**Kick-off: replacement speedometer for old sidecar motorcycles**

Owners of old sidecar machines can't get sound instruments any more, and our dealers ask for a new one. We will make an analog speedometer with a pointer and a kilometre counter, 20,000 a year, at a works cost of no more than 15 euros.

**What it fits.** An 80 mm hole in the headlamp shell, in sheet of 1 to 1.5 mm. Owners must not drill the shell. The existing cable has an M12 x 1 nut and a square tip of 2.5 to 3 mm that reaches up to 8 mm into the instrument. It turns clockwise, seen by the rider, once for each metre travelled. Its core pushes forward with up to 5 N, and a snagged cable may pull sideways on the connection with 100 N.

**What it must do**
- Show 0 to 120 km/h and count whole kilometres to 99,999.
- Keep measuring with a flat battery. The 12 V lighting circuit is there for night reading only.
- From 20 km/h up, never read below the true speed, nor above it by more than 10% plus 4 km/h, between 0 and 40 °C.
- Keep rain out from the front. The back sits sheltered inside the headlamp.

**Limits**
- Rim no more than 95 mm across, because the shell curves away.
- No more than 75 mm deep behind the shell's outer face, without cable and wiring plugs.
- No more than 400 g.

**Our means.** We have presses, lathes, milling, moulding, die casting, heat treatment, plating, painting, printing and an assembly line. Regular suppliers cover glass, magnets, springs, rubber, lamps, bearings, castings, fasteners and common metals from stock.

## Design

## What the cable and the shell impose

One turn a metre means 1,000 turns a kilometre, and 2,000 rpm at 120 km/h. The connection lies 66 mm behind the shell, so a 100 N side pull tilts the instrument with 100 × 0.066 = 6.6 N m. That is the largest load from outside. Inside, the forces are tiny and friction matters more than strength.

## Turning speed into an angle

| Option | Verdict |
|---|---|
| Pulse sensor and motor-driven pointer | Stops with a flat battery |
| Flyweights against a spring | Force grows with speed squared: at 20 km/h it is 1/36 of that at 120, so the low scale is cramped |
| Magnet dragging an aluminium cup | Torque proportional to speed, no contact, and it damps itself: chosen |

An eight-pole ferrite ring, 24 mm across, turns together with a steel field cup round it. The speed cup's 0.4 mm wall hangs between them with 0.5 mm of air on each side. It is pure aluminium, for conductivity.

A phosphor-bronze hairspring, 0.1 x 1.5 mm and about 150 mm long, resists. At full scale it has turned 4.77 rad: 110,000 × (1.5 × 0.1³/12) / 150 × 4.77 = 0.44 N mm. The magnet should give about 0.75 N mm, an estimate still to be tested, and is weakened during calibration.

The scale sweeps 270°. Its 13 triangles stand on the round tens, where 17 would stand 7.5 km/h apart. Every second one has its numeral, 4.6 mm high and engraved along with the scale. An arm on the spindle meets the two edges of one lug, which allows 274°. The pointer rests 2° under zero with 1.1° of spring preload. The magnet is trimmed to read 65 at a true 60 km/h, so the error is on the permitted side.

## A spindle that hardly rubs

The hardened spindle stands on a 2.5 mm ball in the input shaft's nose. Its 1.4 mm journals run in 1.5 mm brass holes. The front bearing is a fine-threaded screw, so end play is set at assembly and doesn't rest on a long chain of tolerances. The neck leaves the input shaft 0.1 mm of float between its own shoulder and a pressed thrust collar.

## A thousand turns to one kilometre

Three single-start worms on ten-tooth wheels give exactly 1,000 to 1. Two stages of, say, 25 and 40 would need a 32 mm wheel at module 0.8, beside 20 mm drums.

The counter lies below the spindle. Stacked in front of the spindle's bearing, its 20 mm drums would push the dial forward by about 19 mm and make the instrument 85 mm deep, against 75 allowed.

The cost aim settles the two intermediate shafts. Each is one nylon moulding with wheel and worm together, where metal would need teeth and a thread cut on every shaft.

## Carrying digits inside the drums

Carry pinions on a shaft outside the drums need teeth on the rims, which take width from the digits. Here the pinions lie inside, so each drum has a 4.8 mm face at 5 mm pitch. Two long pinion teeth rest on a smooth rim and lock the next drum. Once a turn, two teeth beside a notch push the pinion 120°, and the next drum moves 36°. A square axle keeps the pinion carriers from turning.

The digits are printed in white, 4 mm high and 36° apart. Acetal holds ink badly, so the drums are flamed first. The 0 stands 112° behind the notch, in the drum's direction of turning, and in the window each next digit follows below the last.

## Holding on to a thin shell

Screws through the rim would need holes in the shell. With 7 mm heads and 1 mm of land on each side, the rim would also grow to 98 mm. A stirrup behind the shell, drawn up by two M4 studs, needs neither. It comes to rest solid on the case, so the nuts can't overbend it. I estimate at least 130 N a leg, still to be tested; 2 × 130 N × 41 mm gives 10.7 N m against 6.6.

The case is drawn from 0.6 mm steel and weighs about 80 g. A zinc casting with 1.5 mm walls would weigh about 170 g and take the instrument to 450 g. A moulded case would creep under the clamp and the rolled rim.

## Light and rain at the rim

A 3 W bulb shines through the 1.9 mm gap round the dial. The white, sloping underside of the spacer ring throws the light back on the scale. The bezel's crest leaves 1.2 mm for a 1.5 mm seal cord on the lens, a squeeze of 20%. An EPDM ring seals the shell's opening.

## Materials and processes

| Pieces | Material | Process and what it asks |
|---|---|---|
| Case, bezel, field cup | Steel DC01 | Drawn; one thickness, generous radii, holes pierced afterwards |
| Speed cup | Aluminium 1050 | Drawn and pierced |
| Frame, bridge | Steel DC01 | Progressive die; tongues to stake |
| Stirrup | Steel S355 | Progressive die |
| Regulator; stop arm | Brass C260 | Progressive die; compound die |
| Dial | Aluminium 5052 | Blanked, painted, engraved through the paint |
| Input shaft | Steel C45 | Turned, broached; run-out for the worm |
| Thrust collar | Steel 11SMnPb30 | Turned |
| Neck, plug, foot bush, pivot bush, bearing screw | Brass C360 | Turned |
| Collets, bearing boss | Brass C260 | Turned; ductile enough to stake |
| Spindle | Stainless 420 | Cold formed, hardened, ground; small steps. Grinding isn't among our means and needs a supplier |
| Drums, drive wheel | Acetal | Moulded; recesses open along the axis; drums flamed and printed |
| Worm shafts, pinions, pointer, end disc, wheel bush | PA6 | Moulded |
| Spacer ring | ABS | Moulded white, part painted |
| Carriers | Zinc | Die cast; cored square hole |
| Hairspring | Phosphor bronze | Coiled, stress relieved |
| Drum axle | Stainless 304 | Sawn from square wire |
| Seating ring | EPDM | Compression moulded |

Lens, lens seal, magnet, compensator, ball, washers, studs, nuts, lamp holder and bulb are bought.

## Building it

1. Press studs, neck and foot bush into the frame. Fit the magnet assembly on the input shaft, slide it into the neck and press on the collar.
2. Fit the two worm shafts.
3. Join spindle and bridge on the bench, where the spring's hook can be soldered in the open. Stake the bridge on the frame.
4. Hold the input shaft forward. Run the bearing screw down to touch, back it off 0.2 mm and lock it.
5. Stack the counter on its axle, slide it into the frame's open slots and stake them shut.
6. Fit dial and pointer, and calibrate at 20 °C.
7. Fit the case, spacer ring, lens, seal and bezel, and roll the lip. Add lamp, seating ring and stirrup.

## Check against the brief

| Target | Verdict |
|---|---|
| 80 mm hole, no drilling | Met: 79 mm case; sheet of 1.5 mm stays open, see the stirrup below |
| Cable connection | Met: M12 x 1, socket 3.1 mm square and 9 mm deep for a tip of up to 3 mm and 8 mm; one of 2.5 mm is 3.5 mm over its corners, so it still drives |
| 5 N push | Met: 0.3 MPa on the thrust collar; its press fit, at even 10 MPa on 38 mm² and a friction of 0.1, holds 38 N |
| 100 N side pull | To be tested, with a stronger stirrup |
| 0 to 120 km/h; 99,999 km | Counter met: five drums with printed digits, though some are partly hidden before a roll-over, see below. Scale open: numerals run from 0 to 120, but true speeds from 111 to 120 all read 121. Either the scale runs on to about 131, or those who set the brief must say that this will do |
| Works without battery | Met: the cable drives pointer and counter, and only the bulb takes current |
| Accuracy at calibration temperature | To be tested; calculated 20.7 at 20, 65 at 60, 109 at 100, and the stop at 121 from a true 111 |
| Accuracy, 0 to 40 °C | Missed until the compensator is matched to the magnet, see below |
| Rain | To be tested |
| Rim 95 mm | Met: 85 mm |
| Depth 75 mm | Met: 66 mm |
| Mass 400 g | Met: 360 g |
| 15 euros | Not costed; pieces and assembly must be priced before release |

**Temperature.** Ferrite loses about 0.2% of its flux a kelvin, drag follows flux squared, and aluminium's resistance adds 0.4%, so the reading falls about 0.8% a kelvin, or 16% over the 20 K from calibration to either limit. Stainless 430, which we can get from stock, wouldn't offset this. The compensator is therefore thermomagnetic iron with 30% nickel, which draws less flux away from the cup as it warms. We need only 56 kg of these washers a year, so they are bought ready stamped, from a supplier new to us.

With a trim to 63 at a true 60, the pointer would show 20.1 at 20 km/h, and the least warming left over would make it read low. The trim to 65 leaves 3% of drag to spare both ways, so the washer must offset between 13 and 19%. Whether it does at 0.8 mm thick isn't worked out: runs at 0 and 40 °C must settle the thickness, and the model has only this first choice.

**Other weak spots**
- After a full roll-over, drums may lag by up to 4.2° (0.7 mm), and by 8.5° with all bearings at their widest. Before a roll-over of several drums, the next one already stands 6 to 12° on. The 6 mm window leaves a digit 1 mm each way, and 12° moves it 2.1 mm, so its edge is hidden: the drums need closer bores and a later carry.
- A stiff 1.5 mm shell may raise the stirrup's force to about 270 N a leg, close to its estimated yield at 275 N, and a side pull adds to that. The stirrup needs a steel of higher yield. The clamping also bows the frame, and may cut the spindle's end play to 0.08 mm; the play left in a 1.5 mm shell must be worked out, and the bearing screw backed off further if it runs short.
- The back isn't sealed.

design.py (build123d, millimetres) builds the pieces and their assembly, and ends with product, the parts list, where each made piece names the folder of its shop programs. Part 1 of 2:

FILE: design.py
"""Eddy-current motorcycle speedometer, 0 to 120 km/h, with a five-drum odometer."""
from math import acos, cos, pi, radians, sin, sqrt, tan

from build123d import *

# Sizes are in the gauge's frame: x to the right, y up the dial, z from the case's back toward the rider.

# Case and rim
BEZEL_D, BEZEL_OPENING, BEZEL_SLOPE, BEZEL_CREST = 85, 74, 38, 1.7
SPACER_MOUTH, SPACER_THROAT = 74.4, 73
CASE_D, CASE_H, CASE_T, CASE_CORNER = 79, 50, 0.6, 3  # for the 80 mm gauge hole of a headlamp shell
FLANGE_D, BEZEL_T, SEATING_D, SEATING_T = 83.2, 0.5, 83.6, 2
LENS_D, LENS_T, LEDGE_T = 80, 3, 1.4
SEAL_BORE, SEAL_CORD = 77, 1.5  # O-ring, squeezed by a fifth under the bezel's crest
LENS_Z, LIP_Z, CREST_R = CASE_H + LEDGE_T, CASE_H - CASE_T - BEZEL_T, (SEAL_BORE + SEAL_CORD) / 2

# Dial and pointer
SCALE_IN, SCALE_OUT, SCALE_SWEEP, MARKS, MARK_W, GROOVE = 30.3, 32.7, 270, 13, 3.4, 0.25  # a mark for every 10 km/h
NUMERAL_R, FIGURE, FIGURE_PITCH, STROKE_W = 24, 2, 3.4, 0.6
# Square figures, one unit wide and two high: each stroke as (x, y, across, up)
FIGURES = {"0": [(0, 0, 0, 2), (1, 0, 0, 2), (0, 0, 1, 0), (0, 2, 1, 0)],
           "1": [(0.5, 0, 0, 2)],
           "2": [(0, 2, 1, 0), (1, 1, 0, 1), (0, 1, 1, 0), (0, 0, 0, 1), (0, 0, 1, 0)],
           "4": [(0, 1, 0, 1), (0, 1, 1, 0), (1, 0, 0, 2)],
           "6": [(0, 0, 0, 2), (0, 2, 1, 0), (0, 1, 1, 0), (1, 0, 0, 1), (0, 0, 1, 0)],
           "8": [(0, 0, 0, 2), (1, 0, 0, 2), (0, 0, 1, 0), (0, 1, 1, 0), (0, 2, 1, 0)]}
OUTER_RUN_ON = 2  # degrees by which the outer line runs on into the end triangles
WINDOW_X, WINDOW_Y, WINDOW_W, WINDOW_H, WINDOW_R = -2.2, -22.8, 23.5, 6, 0.5  # to the left: the dial covers the drive wheel
TIP_R, TIP_W, ROOT_W, TAIL_R, TAIL_W = 31, 0.7, 2.5, 20.3, 3.8
HUB_D, BOSS_D, DIMPLE_D = 7.4, 4.4, 1.2
UNDERSHOOT = 2  # degrees by which the pointer rests under zero
DIAL_D, DIAL_EARS, DIAL_T, DIAL_Z, DIAL_HOLE = 74, 76.6, 0.8, 45.2, 5
POINTER_Z, POINTER_T, BOSS_H, STEM_D, STEM_L = 47.2, 1.2, 1.2, 3.6, 2.5
SCALE_START, MARK_STEP = 90 + SCALE_SWEEP / 2, SCALE_SWEEP / (MARKS - 1)
REST, TRAVEL = SCALE_START + UNDERSHOOT, SCALE_SWEEP + 2 * UNDERSHOOT

# Lighting: a W2.1x9.5d wedge bulb shines round the dial's rim, and the spacer ring's white underside throws the light on the scale
LAMP_Y, LAMP_HOLE, HOLDER_D, HOLDER_L, HOLDER_NOSE, LIGHT_GAP = 28.3, 13, 15.5, 10, 4, 2.6
BULB_D, BULB_L, WEDGE, BLADE = 10, 18, (9.5, 2.1, 8), (6.3, 0.8, 8)
THROAT_Z = DIAL_Z + DIAL_T + LIGHT_GAP

# Fits: play of moulded and punched pieces; end float of a drum and of a worm shaft, at each end
PLAY, FLOAT, SHAFT_FLOAT = 0.2, 0.1, 0.4
# Press fits: the interference of the thrust collar, of other plain seats, of a knurl and of nylon on the drum axle; the lead-in
COLLAR_FIT, TIGHT, KNURL, NYLON_FIT, CHAMFER = 0.04, 0.02, 0.08, 0.1, 0.2

# Gearing: three single-start worms on wheels of ten teeth give 1,000 turns a kilometre
MODULE, PRESSURE, TEETH, FACE = 0.8, 25, 10, 2.6
LEAD, ADDENDUM, DEDENDUM, BACKLASH = pi * MODULE, 0.9 * MODULE, 1.15 * MODULE, 0.12
INPUT_WORM_D, WORM_D, WORM_L = 8.4, 6.6, 7.5
WHEEL_R = MODULE * TEETH / 2
CROSS_Y, CROSS_Z = -INPUT_WORM_D / 2 - WHEEL_R, 11
UPRIGHT_X, UPRIGHT_Y = 18, CROSS_Y - WORM_D / 2 - WHEEL_R
SHANK_D, JOURNAL_HOLE, JOURNAL_L = 3.9, 2.5, 3
PLUG_D, PLUG_HEAD_D, FOOT_D, FOOT_HEAD_D, BUSH_HEAD_H = 10, 11.6, 3.8, 5.6, 2.5

# Frame, bridge and mounting
SHEET_T, LEG_X, LEG_CORNER, FRAME_Y, BRIDGE_Z, BRIDGE_W = 1.2, 23.5, 2, (-27, 16), 40, 13
TONGUE_W, TAB_X, TAB_W, TAB_TONGUE_W = 6, 36.8, 8, 3
STAKE_H, STAKE_LAP = 0.5, 0.4
EAR_W, LUG_Y, LUG_Z = 8, 8.2, 31.8
STUD_X, STUD_D, STUD_L, STUD_HOLE, WASHER_T, LOCK_WASHER_T = 17, 4, 12, 4.5, 0.8, 1
STIRRUP_T, STIRRUP_X, STIRRUP_W, STIRRUP_EYE, STIRRUP_HOLE = 2.5, 40, 16, 40, 22
BASE_Z, BRIDGE_TOP, STIRRUP_Z = CASE_T + SHEET_T, BRIDGE_Z + SHEET_T, LIP_Z - SEATING_T

# Neck and input shaft: for an M12 x 1 cable nut and a square cable tip of 2.5 to 3 mm; the journal's waist is packed with grease
THREAD_D, THREAD_PITCH, SOCKET, SOCKET_L, SOCKET_DRILL, SOCKET_MOUTH = 12, 1, 3.1, 9, 3.2, 4.8
THREAD_CORE, THREAD_END, PILOT_END = THREAD_D - 1.4 * THREAD_PITCH, -1.4, 0.1
NECK_END, NECK_TOP, NECK_FLANGE_D, NECK_PILOT_D, NECK_BORE = -19, 3.3, 15.5, 12.5, 7
RECESS_D, RECESS_L, COLLAR_D, COLLAR_BORE, COLLAR_L, INPUT_FLOAT, FLOAT_BAND = 9, 3, 8.4, 6, 2.6, 0.1, 0.03
SHAFT_D, SHAFT_END, WAIST_D, WAIST_Z, SHOULDER_Z, WORM_Z, SEAT_Z = 6.95, -18.7, 5.2, (-8.5, -1.5), 4.4, 8.2, 16.4
RELIEF_D, NOSE_D, NOSE_SPIGOT, NOSE_MOUTH, DRILL_POINT = 6.4, 5.9, 5.2, 4.2, 0.3
INPUT_WORM_OD, TAIL_D, SOCKET_FLOOR = INPUT_WORM_D + 2 * ADDENDUM, COLLAR_BORE + COLLAR_FIT, SHAFT_END + SOCKET_L + 3
COLLAR_Z, THRUST_Z = NECK_END + RECESS_L - INPUT_FLOAT / 2, NECK_TOP + INPUT_FLOAT / 2
TAIL_PROFILE = [(TAIL_D - 2 * CHAMFER, SHAFT_END), (TAIL_D, SHAFT_END + 2 * CHAMFER), (TAIL_D, COLLAR_Z), (SHAFT_D, COLLAR_Z)]

# Magnet and speed cup: eight poles drag the cup with about 0.75 N mm at 2,000 rpm, and are weakened to match the spring.
# The compensator reaches the poles. It is staked on the nose's shoulder, and a wave washer holds the brittle magnet against it
MAGNET_D, MAGNET_BORE, MAGNET_H, AIR_GAP, WAVE_GAP, WAVE_T = 24, 6, 8, 0.5, 0.7, 0.5
FIELD_T, FIELD_H, COMPENSATOR_BORE, COMPENSATOR_T = 0.8, 10.4, 5.3, 0.8
CUP_T, CUP_H, CUP_HOLE, CUP_Z = 0.4, 9.9, 3.5, 28.5
CUP_R, FIELD_R = MAGNET_D / 2 + AIR_GAP, MAGNET_D / 2 + 2 * AIR_GAP + CUP_T
MAGNET_Z = SEAT_Z + FIELD_T + WAVE_GAP
COMPENSATOR_Z = MAGNET_Z + MAGNET_H
NOSE_Z = COMPENSATOR_Z + COMPENSATOR_T

# Pointer spindle: both collets butt on its collar, and the M3 x 0.35 bearing screw sets the end play that is left with the input shaft forward;
# the hairspring gives 0.44 N mm at full scale
PIVOT_BUSH_D, PIVOT_BUSH_L, PIVOT_FLANGE_D, PIVOT_FLANGE_H, PIVOT_MOUTH, BALL_D = 3, 2.5, 3.8, 0.4, 2.1, 2.5
SPINDLE_D, SPINDLE_COLLAR_D, STAFF_D, PIVOT_HOLE, PIVOT_D, PIVOT_L, POINT_L, END_PLAY = 2, 2.8, 1.1, 1.5, 1.4, 3.2, 0.5, 0.2
COLLET_D, COLLET_L, COLLET_SPIGOT, COLLET_HEAD_H = 4.5, 3.5, 3.4, 0.3
SCREW_D, SCREW_PITCH, SCREW_CORE, SCREW_L, SCREW_RELIEF, SCREW_HEAD_D, SCREW_HEAD_H = 3, 0.35, 2.5, 4.5, 1.1, 5, 1.3
ARM_Z, ARM_R, ARM_W, ARM_TAIL_R, ARM_TAIL_W = 33.5, 11.5, 1.6, 7, 6
BEARING_HOLE, BEARING_D, BEARING_MOUTH, BEARING_SHOULDER_D, BEARING_FLANGE_D, BEARING_FLANGE_H = 4.5, 4.4, 3.4, 5.2, 7.8, 0.8
SPRING_T, SPRING_H, SPRING_Z, SPRING_PITCH, SPRING_HALVES = 0.1, 1.5, 36, 0.6, 12
REGULATOR_T, REGULATOR_D, REGULATOR_HOLE, REGULATOR_W, REGULATOR_DROP, REGULATOR_RISE = 0.5, 10, 5.3, 3, 5.2, 3
REGULATOR_SWING, SOLDER = 15, 0.03
PRELOAD = 1.1  # degrees by which the hairspring is held open with the arm on its zero stop
PIVOT_Z, SPINDLE_TOP = NOSE_Z - PIVOT_BUSH_L - 0.1, POINTER_Z + POINTER_T
NOSE_FLOOR = PIVOT_Z - BALL_D / 2 * (1 + 1 / sin(radians(59)))
BEARING_Z = BRIDGE_Z - REGULATOR_T - WAVE_GAP - BEARING_FLANGE_H
SEAT_D, SEAT_TOP = SPINDLE_D + TIGHT, BEARING_Z - END_PLAY - INPUT_FLOAT / 2
SPINDLE_COLLAR_Z = (CUP_Z + COLLET_L, ARM_Z - CUP_T - COLLET_HEAD_H)
SPINDLE_PROFILE = [(PIVOT_D - POINT_L, PIVOT_Z), (PIVOT_D, PIVOT_Z + POINT_L), (PIVOT_D, PIVOT_Z + PIVOT_L), (SEAT_D, PIVOT_Z + PIVOT_L + POINT_L),
                   (SEAT_D, SPINDLE_COLLAR_Z[0]), *[(SPINDLE_COLLAR_D, z) for z in SPINDLE_COLLAR_Z], (SEAT_D, SPINDLE_COLLAR_Z[1]),
                   (SEAT_D, SEAT_TOP - CHAMFER), (SEAT_D - CHAMFER / 2, SEAT_TOP), (PIVOT_D, SEAT_TOP), (PIVOT_D, BRIDGE_Z),
                   (STAFF_D, BRIDGE_Z + POINT_L)]
SPRING_RADII = [(COLLET_D + SPRING_T + i * SPRING_PITCH) / 2 + SOLDER for i in range(SPRING_HALVES)]
ANCHOR_X = SPRING_RADII[-1] + (SPRING_PITCH + SPRING_T) / 2 + SOLDER
HOOK_R, SPRING_TAIL = (REGULATOR_T + SPRING_T) / 2 + SOLDER, REGULATOR_W / 2
SLOT_X, SLOT_W = -ANCHOR_X + PLAY, 2.4
SLOT_L = 2 * (ANCHOR_X + REGULATOR_T) * sin(radians(REGULATOR_SWING)) + REGULATOR_W * cos(radians(REGULATOR_SWING))
LUG_W = 2 * (LUG_Y * cos(radians(REST - 180)) - ARM_W / 2) / sin(radians(REST - 180))

# Odometer
DRUMS, DRUM_PITCH = 5, 5
DRUM_D, DRUM_W, DRUM_BORE, DRUM_Z = 20, 4.8, 3.6, 34.4
WEB_FROM, WEB_TO, LOCK_TO, LOCK_R = 1.9, 2.8, 3.6, 7.87  # along a drum, from its driven face
RING_TEETH, RING_TIP, RING_ROOT, CARRY_END = 20, 7.5, 9, 22
PINION_TEETH, PINION_ROOT, PINION_TIP, PINION_BORE, PINION_L = 6, 1.75, 3.25, 1.8, 3
# Steep, thickened pinion teeth keep the contact ratio over 1 with the bearings' play taken up
CARRY_PRESSURE, PINION_THICKENING, CARRY_BACKLASH, DRUM_PLAY = 30, 0.22, 0.1, 0.1
AXLE, AXLE_L, AXLE_SLOT, ROW_FLOAT = 1.5, 52, 1.55, 0.2
SLEEVE_D, CARRIER_T, CARRIER_LEAD, DISC_T, DISC_LEAD, DRIVE_GEAR_L = 4.4, 0.7, 2.5, 1.2, 0.6, 7
PINION_X, RING_STEP = MODULE * (RING_TEETH - PINION_TEETH) / 2, 360 / RING_TEETH
KEY_MOUTH, KEY_SNUG, KEY_GRIP = AXLE + CHAMFER, AXLE - TIGHT, AXLE - NYLON_FIT  # the row's two nylon ends grip clear of their journals
BUSH_Z, PINION_Z = WEB_FROM - FLOAT, WEB_TO + 1.5 * FLOAT
STACK_X = WINDOW_X + DRUM_PITCH * (DRUMS / 2 + 1) - FLOAT
RING_GAPS = (RING_TEETH, RING_TIP, RING_ROOT, -PINION_THICKENING - CARRY_BACKLASH, CARRY_PRESSURE)
PINION_FORM = (PINION_TEETH, PINION_ROOT, PINION_TIP, -PINION_THICKENING, CARRY_PRESSURE)

LOW = (Align.CENTER, Align.CENTER, Align.MIN)
HIGH = (Align.CENTER, Align.CENTER, Align.MAX)

# One face of each pressing: corners as (across, along, bend radius); the metal lies to the left of the line
CASE_LINE = [(0, 0, 0), (CASE_D / 2, 0, CASE_CORNER), (CASE_D / 2, CASE_H - CASE_T, 2 * CASE_T), (FLANGE_D / 2, CASE_H - CASE_T, 0)]
FIELD_LINE = [(0, 0, 0), (FIELD_R + FIELD_T, 0, 3 * FIELD_T), (FIELD_R + FIELD_T, FIELD_H, 0)]
CUP_LINE = [(0, 0, 0), (CUP_R + CUP_T, 0, 3.5 * CUP_T), (CUP_R + CUP_T, CUP_H, 0)]


def bezel_line(blank=False):
    """From the lip behind the case's flange, up the skirt, over the crest and down to the lens."""
    r, land, lip_r = BEZEL_D / 2, BEZEL_OPENING / 2 + 0.4, CASE_D / 2 + 2 * CASE_T
    peak = LENS_Z + LENS_T + BEZEL_CREST / cos(radians(BEZEL_SLOPE))
    slope = lambda x: peak - abs(x - CREST_R) * tan(radians(BEZEL_SLOPE))
    lip = [(r, LIP_Z - (r - lip_r) + BEZEL_T, 0)] if blank else [(lip_r, LIP_Z, 0), (r, LIP_Z, 1.8 * BEZEL_T)]
    return lip + [(r, slope(r), 3 * BEZEL_T), (CREST_R, peak, BEZEL_CREST), (land, slope(land), 2 * BEZEL_T), (0, slope(land), 0)]


def sheet_section(line, thickness):
    with BuildSketch() as section:
        with BuildLine():
            FilletPolyline([p[:2] for p in line], radius=[p[2] for p in line[1:-1]])
            offset(amount=thickness, side=Side.LEFT)
        make_face()
    return section.sketch


def drawn(line, thickness):
    with BuildPart() as shell:
        with BuildSketch(Plane.XZ):
            add(sheet_section(line, thickness))
        revolve(axis=Axis.Z)
    return shell.part


def turned(*profile):
    """A round piece from the corners of its section: (diameter, z) or (diameter, z, fillet)."""
    with BuildPart() as piece:
        with BuildSketch(Plane.XZ) as section:
            with BuildLine():
                Polyline([(p[0] / 2, p[1]) for p in profile], close=True)
            make_face()
            for d, z, radius in (p for p in profile if len(p) == 3):
                fillet(section.vertices().sort_by_distance((d / 2, z, 0))[0], radius)
        revolve(axis=Axis.Z)
    return piece.part


def ring(outside, bore, length):
    return turned((bore, 0), (outside, 0), (outside, length), (bore, length))


def channel(half, bottom, top, thickness):
    """Section of a U, bent at a radius of one thickness."""
    x = half + thickness
    return sheet_section([(-x, top, 0), (-x, bottom, 2 * thickness), (x, bottom, 2 * thickness), (x, top, 0)], thickness)


def staked_end(outside, inside, z, blank, height=STAKE_H):
    """Corners of a hollow end that is rolled over; as a blank it is a straight tube of the same volume."""
    head = outside + 2 * STAKE_LAP
    if blank:
        top = z + height * (head**2 - inside**2) / (outside**2 - inside**2)
        return [(outside, top), (inside, top)]
    return [(outside, z), (head, z), (head, z + height), (inside, z + height)]


def staked_tongue(width, through, blank):
    """A tongue standing on z = 0, spread sideways above the piece that it holds; the blank's round corners lead it in."""
    head = width + 3 * STAKE_LAP
    with BuildPart() as tongue:
        Box(SHEET_T, width, through + (STAKE_H * head / width if blank else 0), align=LOW)
        if blank:
            fillet(tongue.edges().filter_by(Axis.X).group_by(Axis.Z)[-1], STAKE_H)
        else:
            with Locations((0, 0, through)):
                Box(SHEET_T, head, STAKE_H, align=LOW)
    return tongue.part


def tooth(teeth, root, tip, thinning, pressure):
    """One involute tooth on the x axis."""
    base = MODULE * teeth / 2 * cos(radians(pressure))
    inv = lambda a: tan(a) - a

    def flank(r, side):
        a = (LEAD / 2 - thinning) / (MODULE * teeth) + inv(radians(pressure)) - inv(acos(min(1, base / r)))
        return r * cos(a), side * r * sin(a)

    foot = max(root, base)
    with BuildSketch() as outline:
        with BuildLine():
            for side in (1, -1):
                ThreePointArc([flank(r, side) for r in (foot, (foot + tip) / 2, tip)])
            ThreePointArc(flank(tip, 1), (tip, 0), flank(tip, -1))
            Polyline(flank(foot, 1), (0, 0), flank(foot, -1))
        make_face()
    return outline.sketch


def gear(teeth, root, tip, thinning, pressure, count=None, start=0):
    with BuildSketch() as outline:
        Circle(root)
        with PolarLocations(0, count or teeth, start):
            add(tooth(teeth, root, tip, thinning, pressure))
    return outline.sketch


def worm_wheel():
    return gear(TEETH, WHEEL_R - DEDENDUM, WHEEL_R + ADDENDUM, BACKLASH, PRESSURE)


def gap_width(rise):
    """Width of a worm's groove, so far above its pitch line."""
    return LEAD / 2 + BACKLASH + 2 * rise * tan(radians(PRESSURE))


def worm(pitch_d, start, end, mesh):
    """A right-handed worm from start to end, with a gap on its -x side at z = mesh."""
    with BuildPart() as groove:
        with BuildSketch(Plane.XZ):
            corners = [(-DEDENDUM, -1), (ADDENDUM + 0.1, -1), (ADDENDUM + 0.1, 1), (-DEDENDUM, 1)]
            Polygon([(pitch_d / 2 + rise, side * gap_width(rise) / 2) for rise, side in corners], align=None)
        with BuildLine():
            Helix(LEAD, LEAD, pitch_d / 2)
        sweep(is_frenet=True)
    with BuildPart() as screw:
        with Locations(Location((0, 0, start), (0, 0, 90))):
            Cylinder(pitch_d / 2 + ADDENDUM, end - start, align=LOW)
        for turn in range(-2, 4):
            with Locations((0, 0, mesh + (turn - 0.5) * LEAD)):
                add(groove.part, mode=Mode.SUBTRACT)
    return screw.part


def make_case():
    with BuildPart() as case:
        add(drawn(CASE_LINE, CASE_T))
        Hole((NECK_PILOT_D + PLAY) / 2)
        with GridLocations(2 * STUD_X, 0, 2, 1):
            Hole(STUD_HOLE / 2)
        with Locations((0, LAMP_Y)):
            Hole(LAMP_HOLE / 2)
    return case.part


def make_bezel(blank=False):
    with BuildPart() as bezel:
        add(drawn(bezel_line(blank), BEZEL_T))
        Hole(BEZEL_OPENING / 2)
    return bezel.part


def make_spacer_ring():
    foot, rim, skirt, seat = DIAL_Z + DIAL_T + STAKE_H + 0.7, BEZEL_D - 2 * BEZEL_T - PLAY, CASE_D - 2 * CASE_T - PLAY, LENS_D + 0.6
    return turned((SPACER_THROAT, THROAT_Z), (skirt - 1.8, foot), (skirt - 0.6, foot), (skirt, CASE_H, 0.5), (rim, CASE_H), (rim - 0.2, LENS_Z + 1),
                  (seat + 0.2, LENS_Z + 1), (seat, LENS_Z, 0.2), (SPACER_MOUTH, LENS_Z))


def make_seating_ring():
    bore = CASE_D - 1  # soft rubber, stretched over the case
    with BuildPart() as seating:
        with BuildSketch(Plane.XZ):
            with Locations(((SEATING_D + bore) / 4, SEATING_T / 2)):
                RectangleRounded((SEATING_D - bore) / 2, SEATING_T, 0.6)
        revolve(axis=Axis.Z)
    return seating.part


def stirrup_plan(length):
    with BuildSketch() as plan:
        RectangleRounded(length, STIRRUP_W, 1.5)
        Circle(STIRRUP_EYE / 2)
        fillet(plan.vertices().filter_by(lambda v: abs(v.X) < STIRRUP_EYE / 2 and abs(v.Y) > 1), STIRRUP_EYE / 2)
    return plan.sketch


def make_stirrup():
    """The nuts are run down until it lies solid on the case. In a 1 mm headlamp shell each leg then presses with about 150 N,
    which squeezes the seating ring by a seventh."""
    with BuildPart() as stirrup:
        with BuildSketch(Plane.XZ):
            add(channel(STIRRUP_X, -STIRRUP_T, STIRRUP_Z, STIRRUP_T))
        extrude(amount=STIRRUP_W / 2, both=True)
        fillet(stirrup.edges().filter_by(Axis.X).group_by(Axis.Z)[-1], 1.5)
        extrude(stirrup_plan(2 * (STIRRUP_X - 5)), -STIRRUP_T)
        Hole(STIRRUP_HOLE / 2)
        with GridLocations(2 * STUD_X, 0, 2, 1):
            Hole(STUD_HOLE / 2)
    return stirrup.part

def mark_outline():
    """The triangle that stands on the outer line and points at the hub."""
    base = sqrt((SCALE_OUT + GROOVE) ** 2 - (MARK_W / 2) ** 2)
    return [(SCALE_IN - GROOVE, 0), (base, -MARK_W / 2), (base, MARK_W / 2)]


def numerals_plan():
    """0 to 120, upright inside every second triangle."""
    with BuildSketch() as plan:
        for n in range(0, MARKS, 2):
            number, angle = str(10 * n), radians(SCALE_START - n * MARK_STEP)
            for i, figure in enumerate(number):
                left = NUMERAL_R * cos(angle) + (i - (len(number) - 1) / 2) * FIGURE_PITCH - FIGURE / 2
                for x, y, w, h in FIGURES[figure]:
                    with Locations((left + (x + w / 2) * FIGURE, NUMERAL_R * sin(angle) + (y + h / 2 - 1) * FIGURE)):
                        Rectangle(w * FIGURE + STROKE_W, h * FIGURE + STROKE_W)
    return plan.sketch


def dial_plan():
    with BuildSketch() as plan:
        Circle(DIAL_D / 2)
        RectangleRounded(DIAL_EARS, TAB_W, 0.5)
        with GridLocations(2 * (TAB_X - PLAY) + 4, 0, 2, 1):  # ears, notched for the bridge's tongues
            Rectangle(4, TAB_TONGUE_W + PLAY, mode=Mode.SUBTRACT)
    return plan.sketch

def make_dial():
    with BuildPart() as mark:
        with BuildSketch():
            Polygon(mark_outline(), align=None)
        extrude(amount=-GROOVE, taper=45)
    with BuildPart() as tick:
        with BuildSketch(Plane.YZ.offset(SCALE_IN)):
            Polygon((-GROOVE, 0), (0, -GROOVE), (GROOVE, 0), align=None)
        extrude(amount=SCALE_OUT - SCALE_IN)
    with BuildPart() as dial:
        extrude(dial_plan(), -DIAL_T)
        Hole(DIAL_HOLE / 2)
        with BuildSketch():
            with Locations((WINDOW_X, WINDOW_Y)):
                RectangleRounded(WINDOW_W, WINDOW_H, WINDOW_R)
        extrude(amount=-DIAL_T, mode=Mode.SUBTRACT)
        for r, over in ((SCALE_IN, 0), (SCALE_OUT, OUTER_RUN_ON)):
            with BuildSketch(Plane.XZ.rotated((0, 0, SCALE_START - SCALE_SWEEP - over))):
                Polygon((r - GROOVE, 0), (r, -GROOVE), (r + GROOVE, 0), align=None)
            revolve(axis=Axis.Z, revolution_arc=SCALE_SWEEP + 2 * over, mode=Mode.SUBTRACT)
        with PolarLocations(0, MARKS, SCALE_START, -SCALE_SWEEP, endpoint=True):
            add(mark.part, mode=Mode.SUBTRACT)
        with PolarLocations(0, MARKS - 1, SCALE_START - MARK_STEP / 2, -SCALE_SWEEP):
            add(tick.part, mode=Mode.SUBTRACT)
        extrude(numerals_plan(), -GROOVE, mode=Mode.SUBTRACT)
    return dial.part


def make_pointer():
    with BuildPart() as pointer:
        with BuildSketch():
            side = [(TIP_R, TIP_W / 2), (HUB_D / 2, ROOT_W / 2), (-HUB_D / 2, ROOT_W / 2), (-TAIL_R, TAIL_W / 2)]
            Polygon(side + [(x, -y) for x, y in reversed(side)], align=None)
            Circle(HUB_D / 2)
        extrude(amount=POINTER_T, taper=1)
        with BuildSketch(Plane.XY.offset(POINTER_T)):
            Circle(BOSS_D / 2)
        extrude(amount=BOSS_H, taper=2)
        fillet(pointer.edges().sort_by(Axis.Z)[-1], 0.3)
        with Locations((0, 0, POINTER_T + BOSS_H)):
            Hole(DIMPLE_D / 2, 0.2)
        with BuildSketch():  # socket for the spindle's knurled tip
            Circle(STEM_D / 2)
        extrude(amount=-STEM_L, taper=2)
        with Locations((0, 0, SPINDLE_TOP - POINTER_Z)):
            Cylinder((STAFF_D - KNURL) / 2, 2 * STEM_L, align=HIGH, mode=Mode.SUBTRACT)
    return pointer.part


def make_frame(blank=False):
    with BuildPart() as frame:
        with BuildSketch(Plane.XZ.offset(-FRAME_Y[1])):
            add(channel(LEG_X, CASE_T, BRIDGE_Z, SHEET_T))
        extrude(amount=FRAME_Y[1] - FRAME_Y[0])
        fillet(frame.edges().filter_by(Axis.X).group_by(Axis.Z)[-1], LEG_CORNER)
        with Locations((0, 0, BRIDGE_Z)), GridLocations(2 * LEG_X + SHEET_T, 0, 2, 1):
            add(staked_tongue(TONGUE_W, SHEET_T, blank))
        Hole(NECK_PILOT_D / 2)
        with GridLocations(2 * STUD_X, 0, 2, 1):
            Hole(STUD_D / 2)
        with Locations((UPRIGHT_X, UPRIGHT_Y)):
            Hole(FOOT_D / 2)
        for side, d in ((-1, JOURNAL_HOLE), (1, PLUG_D)):
            with BuildSketch(Plane.YZ.offset(side * LEG_X)):
                with Locations((CROSS_Y, CROSS_Z)):
                    Circle(d / 2)
                with Locations((WINDOW_Y + AXLE / 2, DRUM_Z)):  # open slot for the drum axle
                    Rectangle(WINDOW_Y + AXLE - FRAME_Y[0], AXLE_SLOT, align=(Align.MAX, Align.CENTER))
                if not blank:  # its edges are staked shut behind the axle
                    with Locations((WINDOW_Y - AXLE / 2, DRUM_Z)), GridLocations(0, AXLE_SLOT, 1, 2):
                        Rectangle(2 * STAKE_H, 2 * STAKE_LAP, align=(Align.MAX, Align.CENTER), mode=Mode.SUBTRACT)
            extrude(amount=side * SHEET_T, mode=Mode.SUBTRACT)
    return frame.part


def bridge_plan():
    """The flat middle of the bridge, up to where its three bends begin."""
    w, tab, end, lug = BRIDGE_W / 2, TAB_W / 2, TAB_X - SHEET_T, LUG_Y - SHEET_T
    knee, ear = LEG_X + 5, UPRIGHT_Y - EAR_W / 2
    arm = [(knee, -w), (end - 3, -tab), (end, -tab), (end, tab), (end - 3, tab), (knee, w), (LUG_W / 2, w), (LUG_W / 2, lug)]
    eye = [(UPRIGHT_X - EAR_W / 2, -w), (UPRIGHT_X - EAR_W / 2, ear), (UPRIGHT_X + EAR_W / 2, ear), (UPRIGHT_X + EAR_W / 2, -w)]
    with BuildSketch() as plan:
        Polygon(arm + [(-x, y) for x, y in reversed(arm)] + eye, align=None)
        fillet(plan.vertices().filter_by(lambda v: v.Y < -tab), 3)
    return plan.sketch


def make_bridge(blank=False):
    with BuildPart() as bridge:
        extrude(Plane.XY.offset(BRIDGE_Z) * bridge_plan(), SHEET_T)
        with BuildSketch(Plane.XZ):
            add(channel(TAB_X, BRIDGE_Z, DIAL_Z, SHEET_T))
        extrude(amount=TAB_W / 2, both=True)
        with Locations((0, 0, DIAL_Z)), GridLocations(2 * TAB_X + SHEET_T, 0, 2, 1):
            add(staked_tongue(TAB_TONGUE_W, DIAL_T, blank))
        with BuildSketch(Plane.YZ):  # the lug whose two edges stop the pointer
            add(sheet_section([(LUG_Y + SHEET_T, LUG_Z, 0), (LUG_Y + SHEET_T, BRIDGE_TOP, 2 * SHEET_T), (0, BRIDGE_TOP, 0)], SHEET_T))
        extrude(amount=LUG_W / 2, both=True)
        Hole(BEARING_HOLE / 2)
        with Locations((UPRIGHT_X, UPRIGHT_Y)):
            Hole(JOURNAL_HOLE / 2)
        with BuildSketch(Plane.XY.offset(BRIDGE_Z)):
            with GridLocations(2 * LEG_X + SHEET_T, 0, 2, 1):
                Rectangle(SHEET_T + PLAY, TONGUE_W + PLAY)
            with Locations((SLOT_X, 0)):  # its ends stop the regulator
                Rectangle(SLOT_W, SLOT_L)
        extrude(amount=SHEET_T, mode=Mode.SUBTRACT)
    return bridge.part


def make_neck():
    pilot = NECK_PILOT_D + KNURL
    return turned((RECESS_D, NECK_END), (THREAD_CORE, NECK_END), (THREAD_D, NECK_END + (THREAD_D - THREAD_CORE) / 2), (THREAD_D, THREAD_END),
                  (THREAD_CORE, THREAD_END), (THREAD_CORE, PILOT_END), (pilot - 2 * CHAMFER, PILOT_END), (pilot, PILOT_END + CHAMFER),
                  (pilot, BASE_Z), (NECK_FLANGE_D, BASE_Z), (NECK_FLANGE_D, NECK_TOP), (NECK_BORE, NECK_TOP),
                  (NECK_BORE, NECK_END + RECESS_L), (RECESS_D, NECK_END + RECESS_L))


def make_input_shaft(blank=False):
    socket = [(0, SOCKET_FLOOR), (SOCKET_DRILL, SOCKET_FLOOR - DRILL_POINT * SOCKET_DRILL),
              (SOCKET_DRILL, SHAFT_END + (SOCKET_MOUTH - SOCKET_DRILL) / 2), (SOCKET_MOUTH, SHAFT_END)]
    waist = [(SHAFT_D, WAIST_Z[0]), *[(WAIST_D, z) for z in WAIST_Z], (SHAFT_D, WAIST_Z[1])]
    with BuildPart() as shaft:
        add(turned((0, WORM_Z), *socket, *TAIL_PROFILE, *waist, (SHAFT_D, THRUST_Z), (INPUT_WORM_OD, THRUST_Z),
                   (INPUT_WORM_OD, SHOULDER_Z), (RELIEF_D, SHOULDER_Z), (RELIEF_D, WORM_Z)))
        add(worm(INPUT_WORM_D, WORM_Z, SEAT_Z, CROSS_Z))
        add(turned((0, SEAT_Z), (NOSE_D, SEAT_Z), (NOSE_D, COMPENSATOR_Z), (NOSE_SPIGOT, COMPENSATOR_Z),
                   *staked_end(NOSE_SPIGOT, NOSE_MOUTH, NOSE_Z, blank), (NOSE_MOUTH, NOSE_Z), (PIVOT_BUSH_D, NOSE_Z),
                   (PIVOT_BUSH_D, NOSE_FLOOR + DRILL_POINT * PIVOT_BUSH_D), (0, NOSE_FLOOR)))
        with Locations((0, 0, SHAFT_END)):
            Box(SOCKET, SOCKET, SOCKET_L, align=LOW, mode=Mode.SUBTRACT)
    return shaft.part


def make_thrust_collar():
    """It is pressed home on the journal's shoulder, which sets the shaft's end float."""
    return turned((COLLAR_BORE, CHAMFER), (COLLAR_BORE + 2 * CHAMFER, 0), (COLLAR_D, 0), (COLLAR_D, COLLAR_L), (COLLAR_BORE, COLLAR_L))


def make_field_cup():
    with BuildPart() as cup:
        add(drawn(FIELD_LINE, FIELD_T))
        Hole(MAGNET_BORE / 2)
    return cup.part


def make_compensator():
    return ring(MAGNET_D, COMPENSATOR_BORE, COMPENSATOR_T)


def make_pivot_bush():
    d, top = PIVOT_BUSH_D + TIGHT, PIVOT_BUSH_L + PIVOT_FLANGE_H
    return turned((PIVOT_HOLE, 0), (d - 2 * CHAMFER, 0), (d, CHAMFER), (d, PIVOT_BUSH_L), (PIVOT_FLANGE_D, PIVOT_BUSH_L), (PIVOT_FLANGE_D, top),
                  (PIVOT_MOUTH, top), (PIVOT_HOLE, top - (PIVOT_MOUTH - PIVOT_HOLE) / 2))


def make_bearing_screw():
    """The spindle's front bearing, turned by its knurled head."""
    relief, top = SCREW_L - SCREW_RELIEF, SCREW_L + SCREW_HEAD_H
    return turned((PIVOT_HOLE, 0), (SCREW_CORE, 0), (SCREW_D, (SCREW_D - SCREW_CORE) / 2), (SCREW_D, relief), (SCREW_CORE, relief),
                  (SCREW_CORE, SCREW_L), (SCREW_HEAD_D, SCREW_L), (SCREW_HEAD_D, top), (PIVOT_HOLE, top))


def make_spindle():
    """Ground up to the staff, which is knurled inside the pointer and thin enough to pass the bearing screw."""
    return turned((0, PIVOT_Z), *SPINDLE_PROFILE, (STAFF_D, SPINDLE_TOP), (0, SPINDLE_TOP))


def make_collet(blank=False):
    return turned((SPINDLE_D, -COLLET_L), (COLLET_D, -COLLET_L), (COLLET_D, 0), (COLLET_SPIGOT, 0),
                  *staked_end(COLLET_SPIGOT, SPINDLE_D, CUP_T, blank, COLLET_HEAD_H))


def make_speed_cup():
    with BuildPart() as cup:
        add(drawn(CUP_LINE, CUP_T))
        Hole(CUP_HOLE / 2)
    return cup.part


def make_stop_arm():
    with BuildPart() as arm:
        with BuildSketch() as plan:  # the broad end balances the finger and the pointer
            side = [(ARM_TAIL_R, ARM_TAIL_W / 2), (-3, ARM_TAIL_W / 2), (-5, ARM_W / 2), (-ARM_R, ARM_W / 2)]
            Polygon(side + [(x, -y) for x, y in reversed(side)], align=None)
            fillet(plan.vertices(), 0.5)
            Circle(CUP_HOLE / 2, mode=Mode.SUBTRACT)
        extrude(amount=CUP_T)
    return arm.part


def make_hairspring():
    """Soldered at both ends, and fitted so that it opens as the pointer climbs, which keeps its coils 0.5 apart."""
    with BuildPart() as spring:
        with BuildSketch():
            for i, r in enumerate(SPRING_RADII):
                with BuildLine():
                    CenterArc((i % 2 * SPRING_PITCH / 2, 0), r - SPRING_T / 2, 180 * i, 180)
                    offset(amount=SPRING_T, side=Side.RIGHT)
                make_face()
            with Locations((ANCHOR_X + REGULATOR_T / 2, SPRING_TAIL)):  # the hook round the regulator's tab
                for r, mode in ((HOOK_R + SPRING_T / 2, Mode.ADD), (HOOK_R - SPRING_T / 2, Mode.SUBTRACT)):
                    Circle(r, mode=mode)
                    Rectangle(2 * r, SPRING_TAIL, align=(Align.CENTER, Align.MAX), mode=mode)
        extrude(amount=SPRING_H / 2, both=True)
    return spring.part


def regulator_plan(left, right):
    with BuildSketch() as plan:
        Circle(REGULATOR_D / 2)
        with Locations(((right - left) / 2, 0)):
            Rectangle(left + right, REGULATOR_W)
        fillet(plan.vertices().filter_by(lambda v: abs(v.X) < REGULATOR_D / 2), 1)
    return plan.sketch


def make_regulator():
    """One tab holds the hairspring's hook; the other stands through the bridge, and is pushed to set the preload."""
    x, t = ANCHOR_X, REGULATOR_T
    with BuildPart() as regulator:
        extrude(regulator_plan(x - t, x - t), -t)
        with BuildSketch(Plane.XZ):
            add(sheet_section([(x + t, -REGULATOR_DROP, 0), (x + t, 0, 2 * t), (-x, 0, t), (-x, REGULATOR_RISE, 0)], t))
        extrude(amount=REGULATOR_W / 2, both=True)
        Hole(REGULATOR_HOLE / 2)
    return regulator.part


def make_bearing_boss(blank=False):
    """Its shoulder is staked against the bridge, and leaves room for the regulator and its wave washer."""
    flange = BEARING_Z + BEARING_FLANGE_H
    return turned((SCREW_D, BEARING_Z), (BEARING_FLANGE_D, BEARING_Z), (BEARING_FLANGE_D, flange), (BEARING_SHOULDER_D, flange),
                  (BEARING_SHOULDER_D, BRIDGE_Z), (BEARING_D, BRIDGE_Z), *staked_end(BEARING_D, BEARING_MOUTH, BRIDGE_TOP, blank),
                  (BEARING_MOUTH, BRIDGE_TOP), (SCREW_D, BRIDGE_TOP))


def worm_shaft(behind, mesh, ahead):
    """A wheel about z = 0 and a worm about z = mesh, between bearings whose faces lie at -behind and ahead."""
    journal, tail, nose = JOURNAL_HOLE - PLAY, SHAFT_FLOAT - behind, ahead - SHAFT_FLOAT
    with BuildPart() as shaft:
        add(turned((0, tail - JOURNAL_L), (journal, tail - JOURNAL_L), (journal, tail), (SHANK_D - 0.6, tail), (SHANK_D, -FACE / 2),
                   (SHANK_D, nose), (journal, nose), (journal, nose + JOURNAL_L - POINT_L), (journal - POINT_L, nose + JOURNAL_L),
                   (0, nose + JOURNAL_L)))
        extrude(worm_wheel(), FACE / 2, both=True)
        add(worm(WORM_D, mesh - WORM_L / 2, mesh + WORM_L / 2, mesh))
    return shaft.part


def make_cross_shaft():
    return worm_shaft(LEG_X, UPRIGHT_X, LEG_X)


def make_upright_shaft():
    return worm_shaft(CROSS_Z - BASE_Z - BUSH_HEAD_H, DRUM_Z - CROSS_Z, BRIDGE_Z - CROSS_Z)


def knurled_bush(hole, head):
    d, length = hole + KNURL, SHEET_T + BUSH_HEAD_H
    return turned((JOURNAL_HOLE, 0), (d - 2 * CHAMFER, 0), (d, CHAMFER), (d, SHEET_T), (head, SHEET_T), (head, length), (JOURNAL_HOLE, length))


def make_plug():
    return knurled_bush(PLUG_D, PLUG_HEAD_D)


def make_foot_bush():
    return knurled_bush(FOOT_D, FOOT_HEAD_D)


def counter_wheel(start, notch):
    """A wheel's carrying side: a locking rim with one notch, and a tooth on each side of the notch."""
    gap = tooth(*RING_GAPS)
    with BuildPart() as wheel:
        with BuildSketch(Plane.XY.offset(DRUM_W)):
            Circle(DRUM_D / 2)
        extrude(amount=start - DRUM_W, taper=0.6)
        with BuildSketch(Plane.XY.offset(WEB_TO)):
            Circle(LOCK_R)
            add(gap, rotation=notch)
        extrude(amount=DRUM_W, mode=Mode.SUBTRACT)
        with BuildSketch(Plane.XY.offset(LOCK_TO)):
            with BuildLine():
                rim = CenterArc((0, 0), RING_ROOT, notch + RING_STEP, 360 - 2 * RING_STEP)
                Polyline(rim @ 1, (0, 0), rim @ 0)
            make_face()
            with PolarLocations(0, 2, notch - RING_STEP, 4 * RING_STEP):
                add(gap)
        extrude(amount=DRUM_W, mode=Mode.SUBTRACT)
    return wheel.part


def make_drum():
    with BuildPart() as drum:
        add(counter_wheel(0, CARRY_END))  # at zero: its notch has just left the pinion
        extrude(gear(*RING_GAPS), WEB_FROM, mode=Mode.SUBTRACT)
        Hole(DRUM_BORE / 2)
    return drum.part

def make_drive_wheel():
    with BuildPart() as wheel:
        add(counter_wheel(WEB_FROM, -RING_STEP))  # just about to carry
        extrude(Plane.XY.offset(WEB_FROM) * worm_wheel(), -DRIVE_GEAR_L)
        Hole(DRUM_BORE / 2)
    return wheel.part


def make_pinion():
    """Every second tooth is long: two of these rest on the locking rim between carries."""
    long_only = LOCK_TO - WEB_TO + PLAY
    with BuildPart() as pinion:
        extrude(gear(*PINION_FORM, count=PINION_TEETH // 2, start=360 / PINION_TEETH), long_only)
        extrude(Plane.XY.offset(long_only) * gear(*PINION_FORM), PINION_L - long_only)
        Hole(PINION_BORE / 2)
    return pinion.part


def keyed(body, *sections):
    """A body with a square hole for the drum axle, through sections of (side, z)."""
    with BuildPart() as piece:
        add(body)
        for side, z in sections:
            with BuildSketch(Plane.XY.offset(z)):
                Rectangle(side, side)
        loft(ruled=True, mode=Mode.SUBTRACT)
    return piece.part

def make_carrier():
    """Its bush carries one wheel, and its arm reaches into the next drum with the pin for the pinion between them."""
    journal, shoulder, arm = DRUM_BORE - DRUM_PLAY, WEB_TO + FLOAT, BUSH_Z + DRUM_PITCH - CARRIER_T
    with BuildPart() as carrier:
        add(turned((0, BUSH_Z), (journal, BUSH_Z), (journal, shoulder), (SLEEVE_D - 0.2, shoulder), (SLEEVE_D, arm), (0, arm)))
        with BuildSketch(Plane.XY.offset(arm)):
            Circle(SLEEVE_D / 2 + 0.7)
            with Locations((PINION_X / 2, 0)):
                SlotCenterToCenter(PINION_X, 3.2)
        extrude(amount=CARRIER_T)
        with Locations((PINION_X, 0, PINION_Z + FLOAT)):
            Cylinder((PINION_BORE - DRUM_PLAY) / 2, arm - PINION_Z - FLOAT, align=LOW)
    return keyed(carrier.part, (KEY_SNUG, BUSH_Z), (KEY_SNUG, arm + CARRIER_T - CARRIER_LEAD), (KEY_MOUTH, arm + CARRIER_T))


def make_end_disc():
    """It carries the last drum, and its hollow hub places the row between the legs."""
    journal, shoulder, back = DRUM_BORE - DRUM_PLAY, WEB_TO + FLOAT, DRUM_PITCH + DISC_T
    end = STACK_X + LEG_X - DRUMS * DRUM_PITCH - ROW_FLOAT
    return keyed(turned((0, BUSH_Z), (journal, BUSH_Z), (journal, shoulder), (SLEEVE_D, shoulder), (SLEEVE_D + 0.2, DRUM_PITCH, 0.4),
                        (DRUM_D - 0.2, DRUM_PITCH), (DRUM_D, back), (SLEEVE_D + 2.4, back, 0.5), (SLEEVE_D + 2.2, end), (SLEEVE_D + 0.2, end),
                        (SLEEVE_D, back), (0, back)),
                 (KEY_SNUG, BUSH_Z), (KEY_SNUG, shoulder), (KEY_GRIP, shoulder + DISC_LEAD), (KEY_GRIP, back - DISC_LEAD), (KEY_MOUTH, back))


def make_wheel_bush():
    journal, head, end = DRUM_BORE - DRUM_PLAY, WEB_FROM - DRIVE_GEAR_L - PLAY, STACK_X - LEG_X + ROW_FLOAT
    return keyed(turned((0, BUSH_Z), (0, end), (SLEEVE_D + 0.6, end), (SLEEVE_D + 0.8, head), (journal, head), (journal - 0.15, BUSH_Z)),
                 (KEY_GRIP, end), (KEY_GRIP, head - DISC_LEAD), (KEY_SNUG, head), (KEY_SNUG, BUSH_Z - DISC_LEAD), (KEY_MOUTH, BUSH_Z))


def make_drum_axle():
    with BuildPart() as axle:
        Box(AXLE, AXLE, AXLE_L)
    return axle.part


def make_lamp_holder():
    """Its groove snaps into the case; the lighting circuit's two leads plug on to its blades."""
    with BuildPart() as holder:
        add(turned((0, -HOLDER_L), (HOLDER_D, -HOLDER_L, 2), (HOLDER_D, 0), (LAMP_HOLE, 0), (LAMP_HOLE, CASE_T), (LAMP_HOLE + 1.2, CASE_T),
                   (LAMP_HOLE - 1, HOLDER_NOSE), (0, HOLDER_NOSE)))
        with Locations((0, 0, HOLDER_NOSE)):
            Box(*WEDGE, align=HIGH, mode=Mode.SUBTRACT)
        with Locations((0, 0, -HOLDER_L)), GridLocations(0, HOLDER_D / 2, 1, 2):
            Box(*BLADE, align=HIGH)
    return holder.part


def make_bulb():
    with BuildPart() as bulb:
        add(turned((0, 0), (BULB_D, 0), (BULB_D, BULB_L, 4.5), (0, BULB_L)))
        Box(*WEDGE, align=HIGH)
    return bulb.part


def make_nut(d, flats, height, collar=0):
    with BuildPart() as nut:
        with BuildSketch():
            RegularPolygon(flats / 2, 6, major_radius=False)
        extrude(amount=height)
        Cylinder(0.45 * flats, height + collar, align=LOW)
        Hole(d / 2)
    return nut.part


GAUGE = Pos(0, 0, BEZEL_D / 2) * Rot(90, 0, 0)
RIGHT, LEFT, DOWN, FRONT, BACK = [1, 0, 0], [-1, 0, 0], [0, 0, -1], [0, -1, 0], [0, 1, 0]


def place(x=0, y=0, z=0, turn=0, flip=False):
    return GAUGE * Pos(x, y, z) * Rot(0, 0, turn) * Rot(180 * flip, 0, 0)


def across(x, y, z, way):
    """The place of a piece whose axis lies across the gauge, with its x up the dial."""
    return GAUGE * Location(Plane((x, y, z), (0, 1, 0), way))


def station(n):
    """The place of drum n; the drive wheel is number 0."""
    return across(STACK_X - n * DRUM_PITCH, WINDOW_Y, DRUM_Z, LEFT)


def hinge(name, where, axis, **more):
    return {"name": name, "type": "hinge", "on": "frame", "moves": name, "at": list(where.position), "axis": axis, **more}


def put(way, travel, *copies):
    return {"put": list(copies), "from": way, "travel": travel}


if __name__ == "__main__":
    drum, pinion, carrier, collet = make_drum(), make_pinion(), make_carrier(), make_collet()
    digits, studs = range(1, DRUMS + 1), (-STUD_X, STUD_X)
    pinions = [station(n - 1) * Pos(PINION_X, 0, PINION_Z) for n in digits]
    assembly = Compound(children=[
        place() * make_case(),  # Case-1
        place() * make_bezel(),  # Bezel-1
        place() * make_spacer_ring(),  # Spacer ring-1
        place(z=LENS_Z) * Cylinder(LENS_D / 2, LENS_T, align=LOW),  # Lens-1
        place(z=LENS_Z + LENS_T + (BEZEL_CREST - BEZEL_T) / 2) * Torus(CREST_R, SEAL_CORD / 2),  # Lens seal-1
        place(z=LIP_Z - SEATING_T) * make_seating_ring(),  # Seating ring-1
        place(z=DIAL_Z + DIAL_T) * make_dial(),  # Dial-1
        place(z=POINTER_Z, turn=REST) * make_pointer(),  # Pointer-1
        place() * make_frame(),  # Frame-1
        place() * make_bridge(),  # Bridge-1
        place() * make_neck(),  # Neck-1
        place(flip=True) * ring(20.5, 13, LOCK_WASHER_T),  # Lock washer-1
        place(z=-LOCK_WASHER_T, turn=90, flip=True) * make_nut(THREAD_D, 18, 6),  # Movement nut-1
        place(turn=90) * make_input_shaft(),  # Input shaft-1
        place(z=COLLAR_Z, flip=True) * make_thrust_collar(),  # Thrust collar-1
        place(z=SEAT_Z) * make_field_cup(),  # Field cup-1
        place(z=SEAT_Z + FIELD_T) * ring(12, 6.4, WAVE_T),  # Magnet washer-1
        place(z=MAGNET_Z) * ring(MAGNET_D, MAGNET_BORE, MAGNET_H),  # Magnet-1
        place(z=COMPENSATOR_Z) * make_compensator(),  # Compensator-1
        place(z=PIVOT_Z - BALL_D / 2) * Sphere(BALL_D / 2),  # Thrust ball-1
        place(z=NOSE_Z - PIVOT_BUSH_L) * make_pivot_bush(),  # Pivot bush-1
        place() * make_spindle(),  # Spindle-1
        *[place(z=z, flip=True) * collet for z in (CUP_Z, ARM_Z)],  # Collet
        place(z=CUP_Z, flip=True) * make_speed_cup(),  # Speed cup-1
        place(z=ARM_Z, turn=REST, flip=True) * make_stop_arm(),  # Stop arm-1
        place(z=SPRING_Z, flip=True) * make_hairspring(),  # Hairspring-1
        place(z=BRIDGE_Z) * make_regulator(),  # Regulator-1
        place(z=BRIDGE_Z - REGULATOR_T, flip=True) * ring(10, 5.3, WAVE_T),  # Wave washer-1
        place() * make_bearing_boss(),  # Bearing boss-1
        place(z=BEARING_Z) * make_bearing_screw(),  # Bearing screw-1
        across(0, CROSS_Y, CROSS_Z, RIGHT) * make_cross_shaft(),  # Cross shaft-1
        across(LEG_X, CROSS_Y, CROSS_Z, RIGHT) * make_plug(),  # Plug-1
        place(UPRIGHT_X, UPRIGHT_Y, CASE_T) * make_foot_bush(),  # Foot bush-1
        place(UPRIGHT_X, UPRIGHT_Y, CROSS_Z, 90) * make_upright_shaft(),  # Upright shaft-1
        station(0) * make_drive_wheel(),  # Drive wheel-1
        station(0) * make_wheel_bush(),  # Wheel bush-1
        *[station(n) * drum for n in digits],  # Drum
        *[station(n - 1) * carrier for n in digits],  # Carrier
        *[where * pinion for where in pinions],  # Pinion
        station(DRUMS) * make_end_disc(),  # End disc-1
        across(0, WINDOW_Y, DRUM_Z, LEFT) * make_drum_axle(),  # Drum axle-1
        place(y=LAMP_Y) * make_lamp_holder(),  # Lamp holder-1
        place(y=LAMP_Y, z=HOLDER_NOSE) * make_bulb(),  # Bulb-1
        place() * make_stirrup(),  # Stirrup-1
        *[place(x, z=BASE_Z, flip=True) * Cylinder(STUD_D / 2, STUD_L, align=LOW) for x in studs],  # Stud
        *[place(x, z=-STIRRUP_T, flip=True) * ring(9, 4.3, WASHER_T) for x in studs],  # Washer
        *[place(x, z=-STIRRUP_T - WASHER_T, flip=True) * make_nut(STUD_D, 7, 3.2, 1.8) for x in studs],  # Nut
    ])

    def made(name, material, finish, **more):
        return {name: {"folder": name.lower().replace(" ", "_"), "material": material, "finish": finish, **more}}

    def thread(male, d, pitch, start, end):
        return [{"male": male, "d": d, "pitch": pitch, "from": [0, 0, start], "to": [0, 0, end]}]

    wheels = ["Drive wheel-1"] + [f"Drum-{n}" for n in digits]
    rotor = ["Field cup-1", "Magnet washer-1", "Magnet-1", "Compensator-1", "Thrust ball-1", "Pivot bush-1"]
    product = {
        "name": "Motorcycle speedometer with odometer",
        "yearly": 20000,
        "pieces": {
            **made("Case", "steel DC01", "zinc steel"),
            **made("Bezel", "steel DC01", "chrome", set=True),
            **made("Spacer ring", "ABS", "black paint"),  # moulded white, and left bare underneath
            **made("Seating ring", "rubber EPDM", "black rubber"),
            **made("Dial", "aluminium 5052-H32", "black paint", inside="aluminium"),
            **made("Pointer", "PA6", "#cfc8b4 plastic"),
            **made("Frame", "steel DC01", "zinc steel", set=True),
            **made("Bridge", "steel DC01", "zinc steel", set=True),
            **made("Stirrup", "structural steel S355", "zinc steel"),
            **made("Neck", "brass C360", "brass", threads=thread(True, THREAD_D, THREAD_PITCH, NECK_END, THREAD_END)),
            **made("Input shaft", "steel C45", "blackened steel", set=True),
            **made("Thrust collar", "free-cutting steel 11SMnPb30", "blackened steel"),
            **made("Field cup", "steel DC01", "zinc steel"),
            **made("Pivot bush", "brass C360", "brass"),
            **made("Spindle", "stainless steel 420", "stainless steel"),
            **made("Collet", "brass C260", "brass", set=True),
            **made("Speed cup", "aluminium 1050-H14", "aluminium"),
            **made("Stop arm", "brass C260", "brass"),
            **made("Hairspring", "phosphor bronze", "bronze", flexible=True),
            **made("Regulator", "brass C260", "brass"),
            **made("Bearing boss", "brass C260", "brass", set=True, threads=thread(False, SCREW_D, SCREW_PITCH, BEARING_Z, BRIDGE_TOP)),
            **made("Bearing screw", "brass C360", "brass", threads=thread(True, SCREW_D, SCREW_PITCH, 0, SCREW_L - SCREW_RELIEF)),
            **made("Cross shaft", "PA6", "ivory plastic"),
            **made("Upright shaft", "PA6", "ivory plastic"),
            **made("Plug", "brass C360", "brass"),
            **made("Foot bush", "brass C360", "brass"),
            **made("Drive wheel", "acetal (POM)", "black plastic"),
            **made("Drum", "acetal (POM)", "black plastic"),  # flamed, and printed with white digits that have no thickness here
            **made("Pinion", "PA6", "ivory plastic"),
            **made("Carrier", "zinc", "zinc"),
            **made("End disc", "PA6", "black plastic"),
            **made("Wheel bush", "PA6", "black plastic"),
            **made("Drum axle", "stainless steel 304", "stainless steel"),
            "Lens": {"bought": f"glass disc {LENS_D} x {LENS_T}", "material": "glass", "finish": "clear", "grams": 38},
            "Magnet": {"bought": f"ferrite ring magnet {MAGNET_D} x {MAGNET_BORE} x {MAGNET_H}, 8 poles on its rim", "grams": 16,
                       "finish": "dark grey paint"},
            "Compensator": {"bought": f"washer {MAGNET_D} x {COMPENSATOR_BORE} x {COMPENSATOR_T}, thermomagnetic iron with 30% nickel",
                            "grams": 2.8, "finish": "stainless steel"},
            "Magnet washer": {"bought": f"DIN137 M{MAGNET_BORE}"},
            "Wave washer": {"bought": "DIN137 M5"},
            "Lock washer": {"bought": f"serrated lock washer DIN 6798 A for M{THREAD_D}", "material": "spring steel", "finish": "zinc steel",
                            "grams": 1.3},
            "Lens seal": {"bought": f"ORING {SEAL_BORE}x{SEAL_CORD}"},
            "Thrust ball": {"bought": f"BALL {BALL_D}"},
            "Movement nut": {"bought": f"ISO4035 M{THREAD_D}x{THREAD_PITCH}"},
            "Lamp holder": {"bought": f"push-in lamp holder W2.1x9.5d for a {LAMP_HOLE} mm hole, with two {BLADE[0]} mm blade terminals",
                            "material": "rubber", "finish": "black rubber", "grams": 4},
            "Bulb": {"bought": "wedge bulb W3W 12 V 3 W", "material": "glass", "finish": "clear", "grams": 1},
            "Stud": {"bought": f"STUD M{STUD_D}x{STUD_L}"},
            "Washer": {"bought": f"ISO7089 M{STUD_D}"},
            "Nut": {"bought": f"ISO10511 M{STUD_D}"},
        },
        "bodies": {
            "frame": ["Case-1"],
            "input": ["Input shaft-1", "Thrust collar-1", *rotor],
            "pointer": ["Spindle-1", "Collet-1", "Collet-2", "Speed cup-1", "Stop arm-1", "Pointer-1",
                        "Hairspring-1"],  # only the spring's inner end turns with the spindle
            "regulator": ["Regulator-1"],
            "cross": ["Cross shaft-1"],
            "upright": ["Upright shaft-1"],
            "wheel": ["Drive wheel-1"],
            **{f"pinion{n}": [f"Pinion-{n}"] for n in digits},
            **{f"drum{n}": [f"Drum-{n}"] for n in digits},
        },
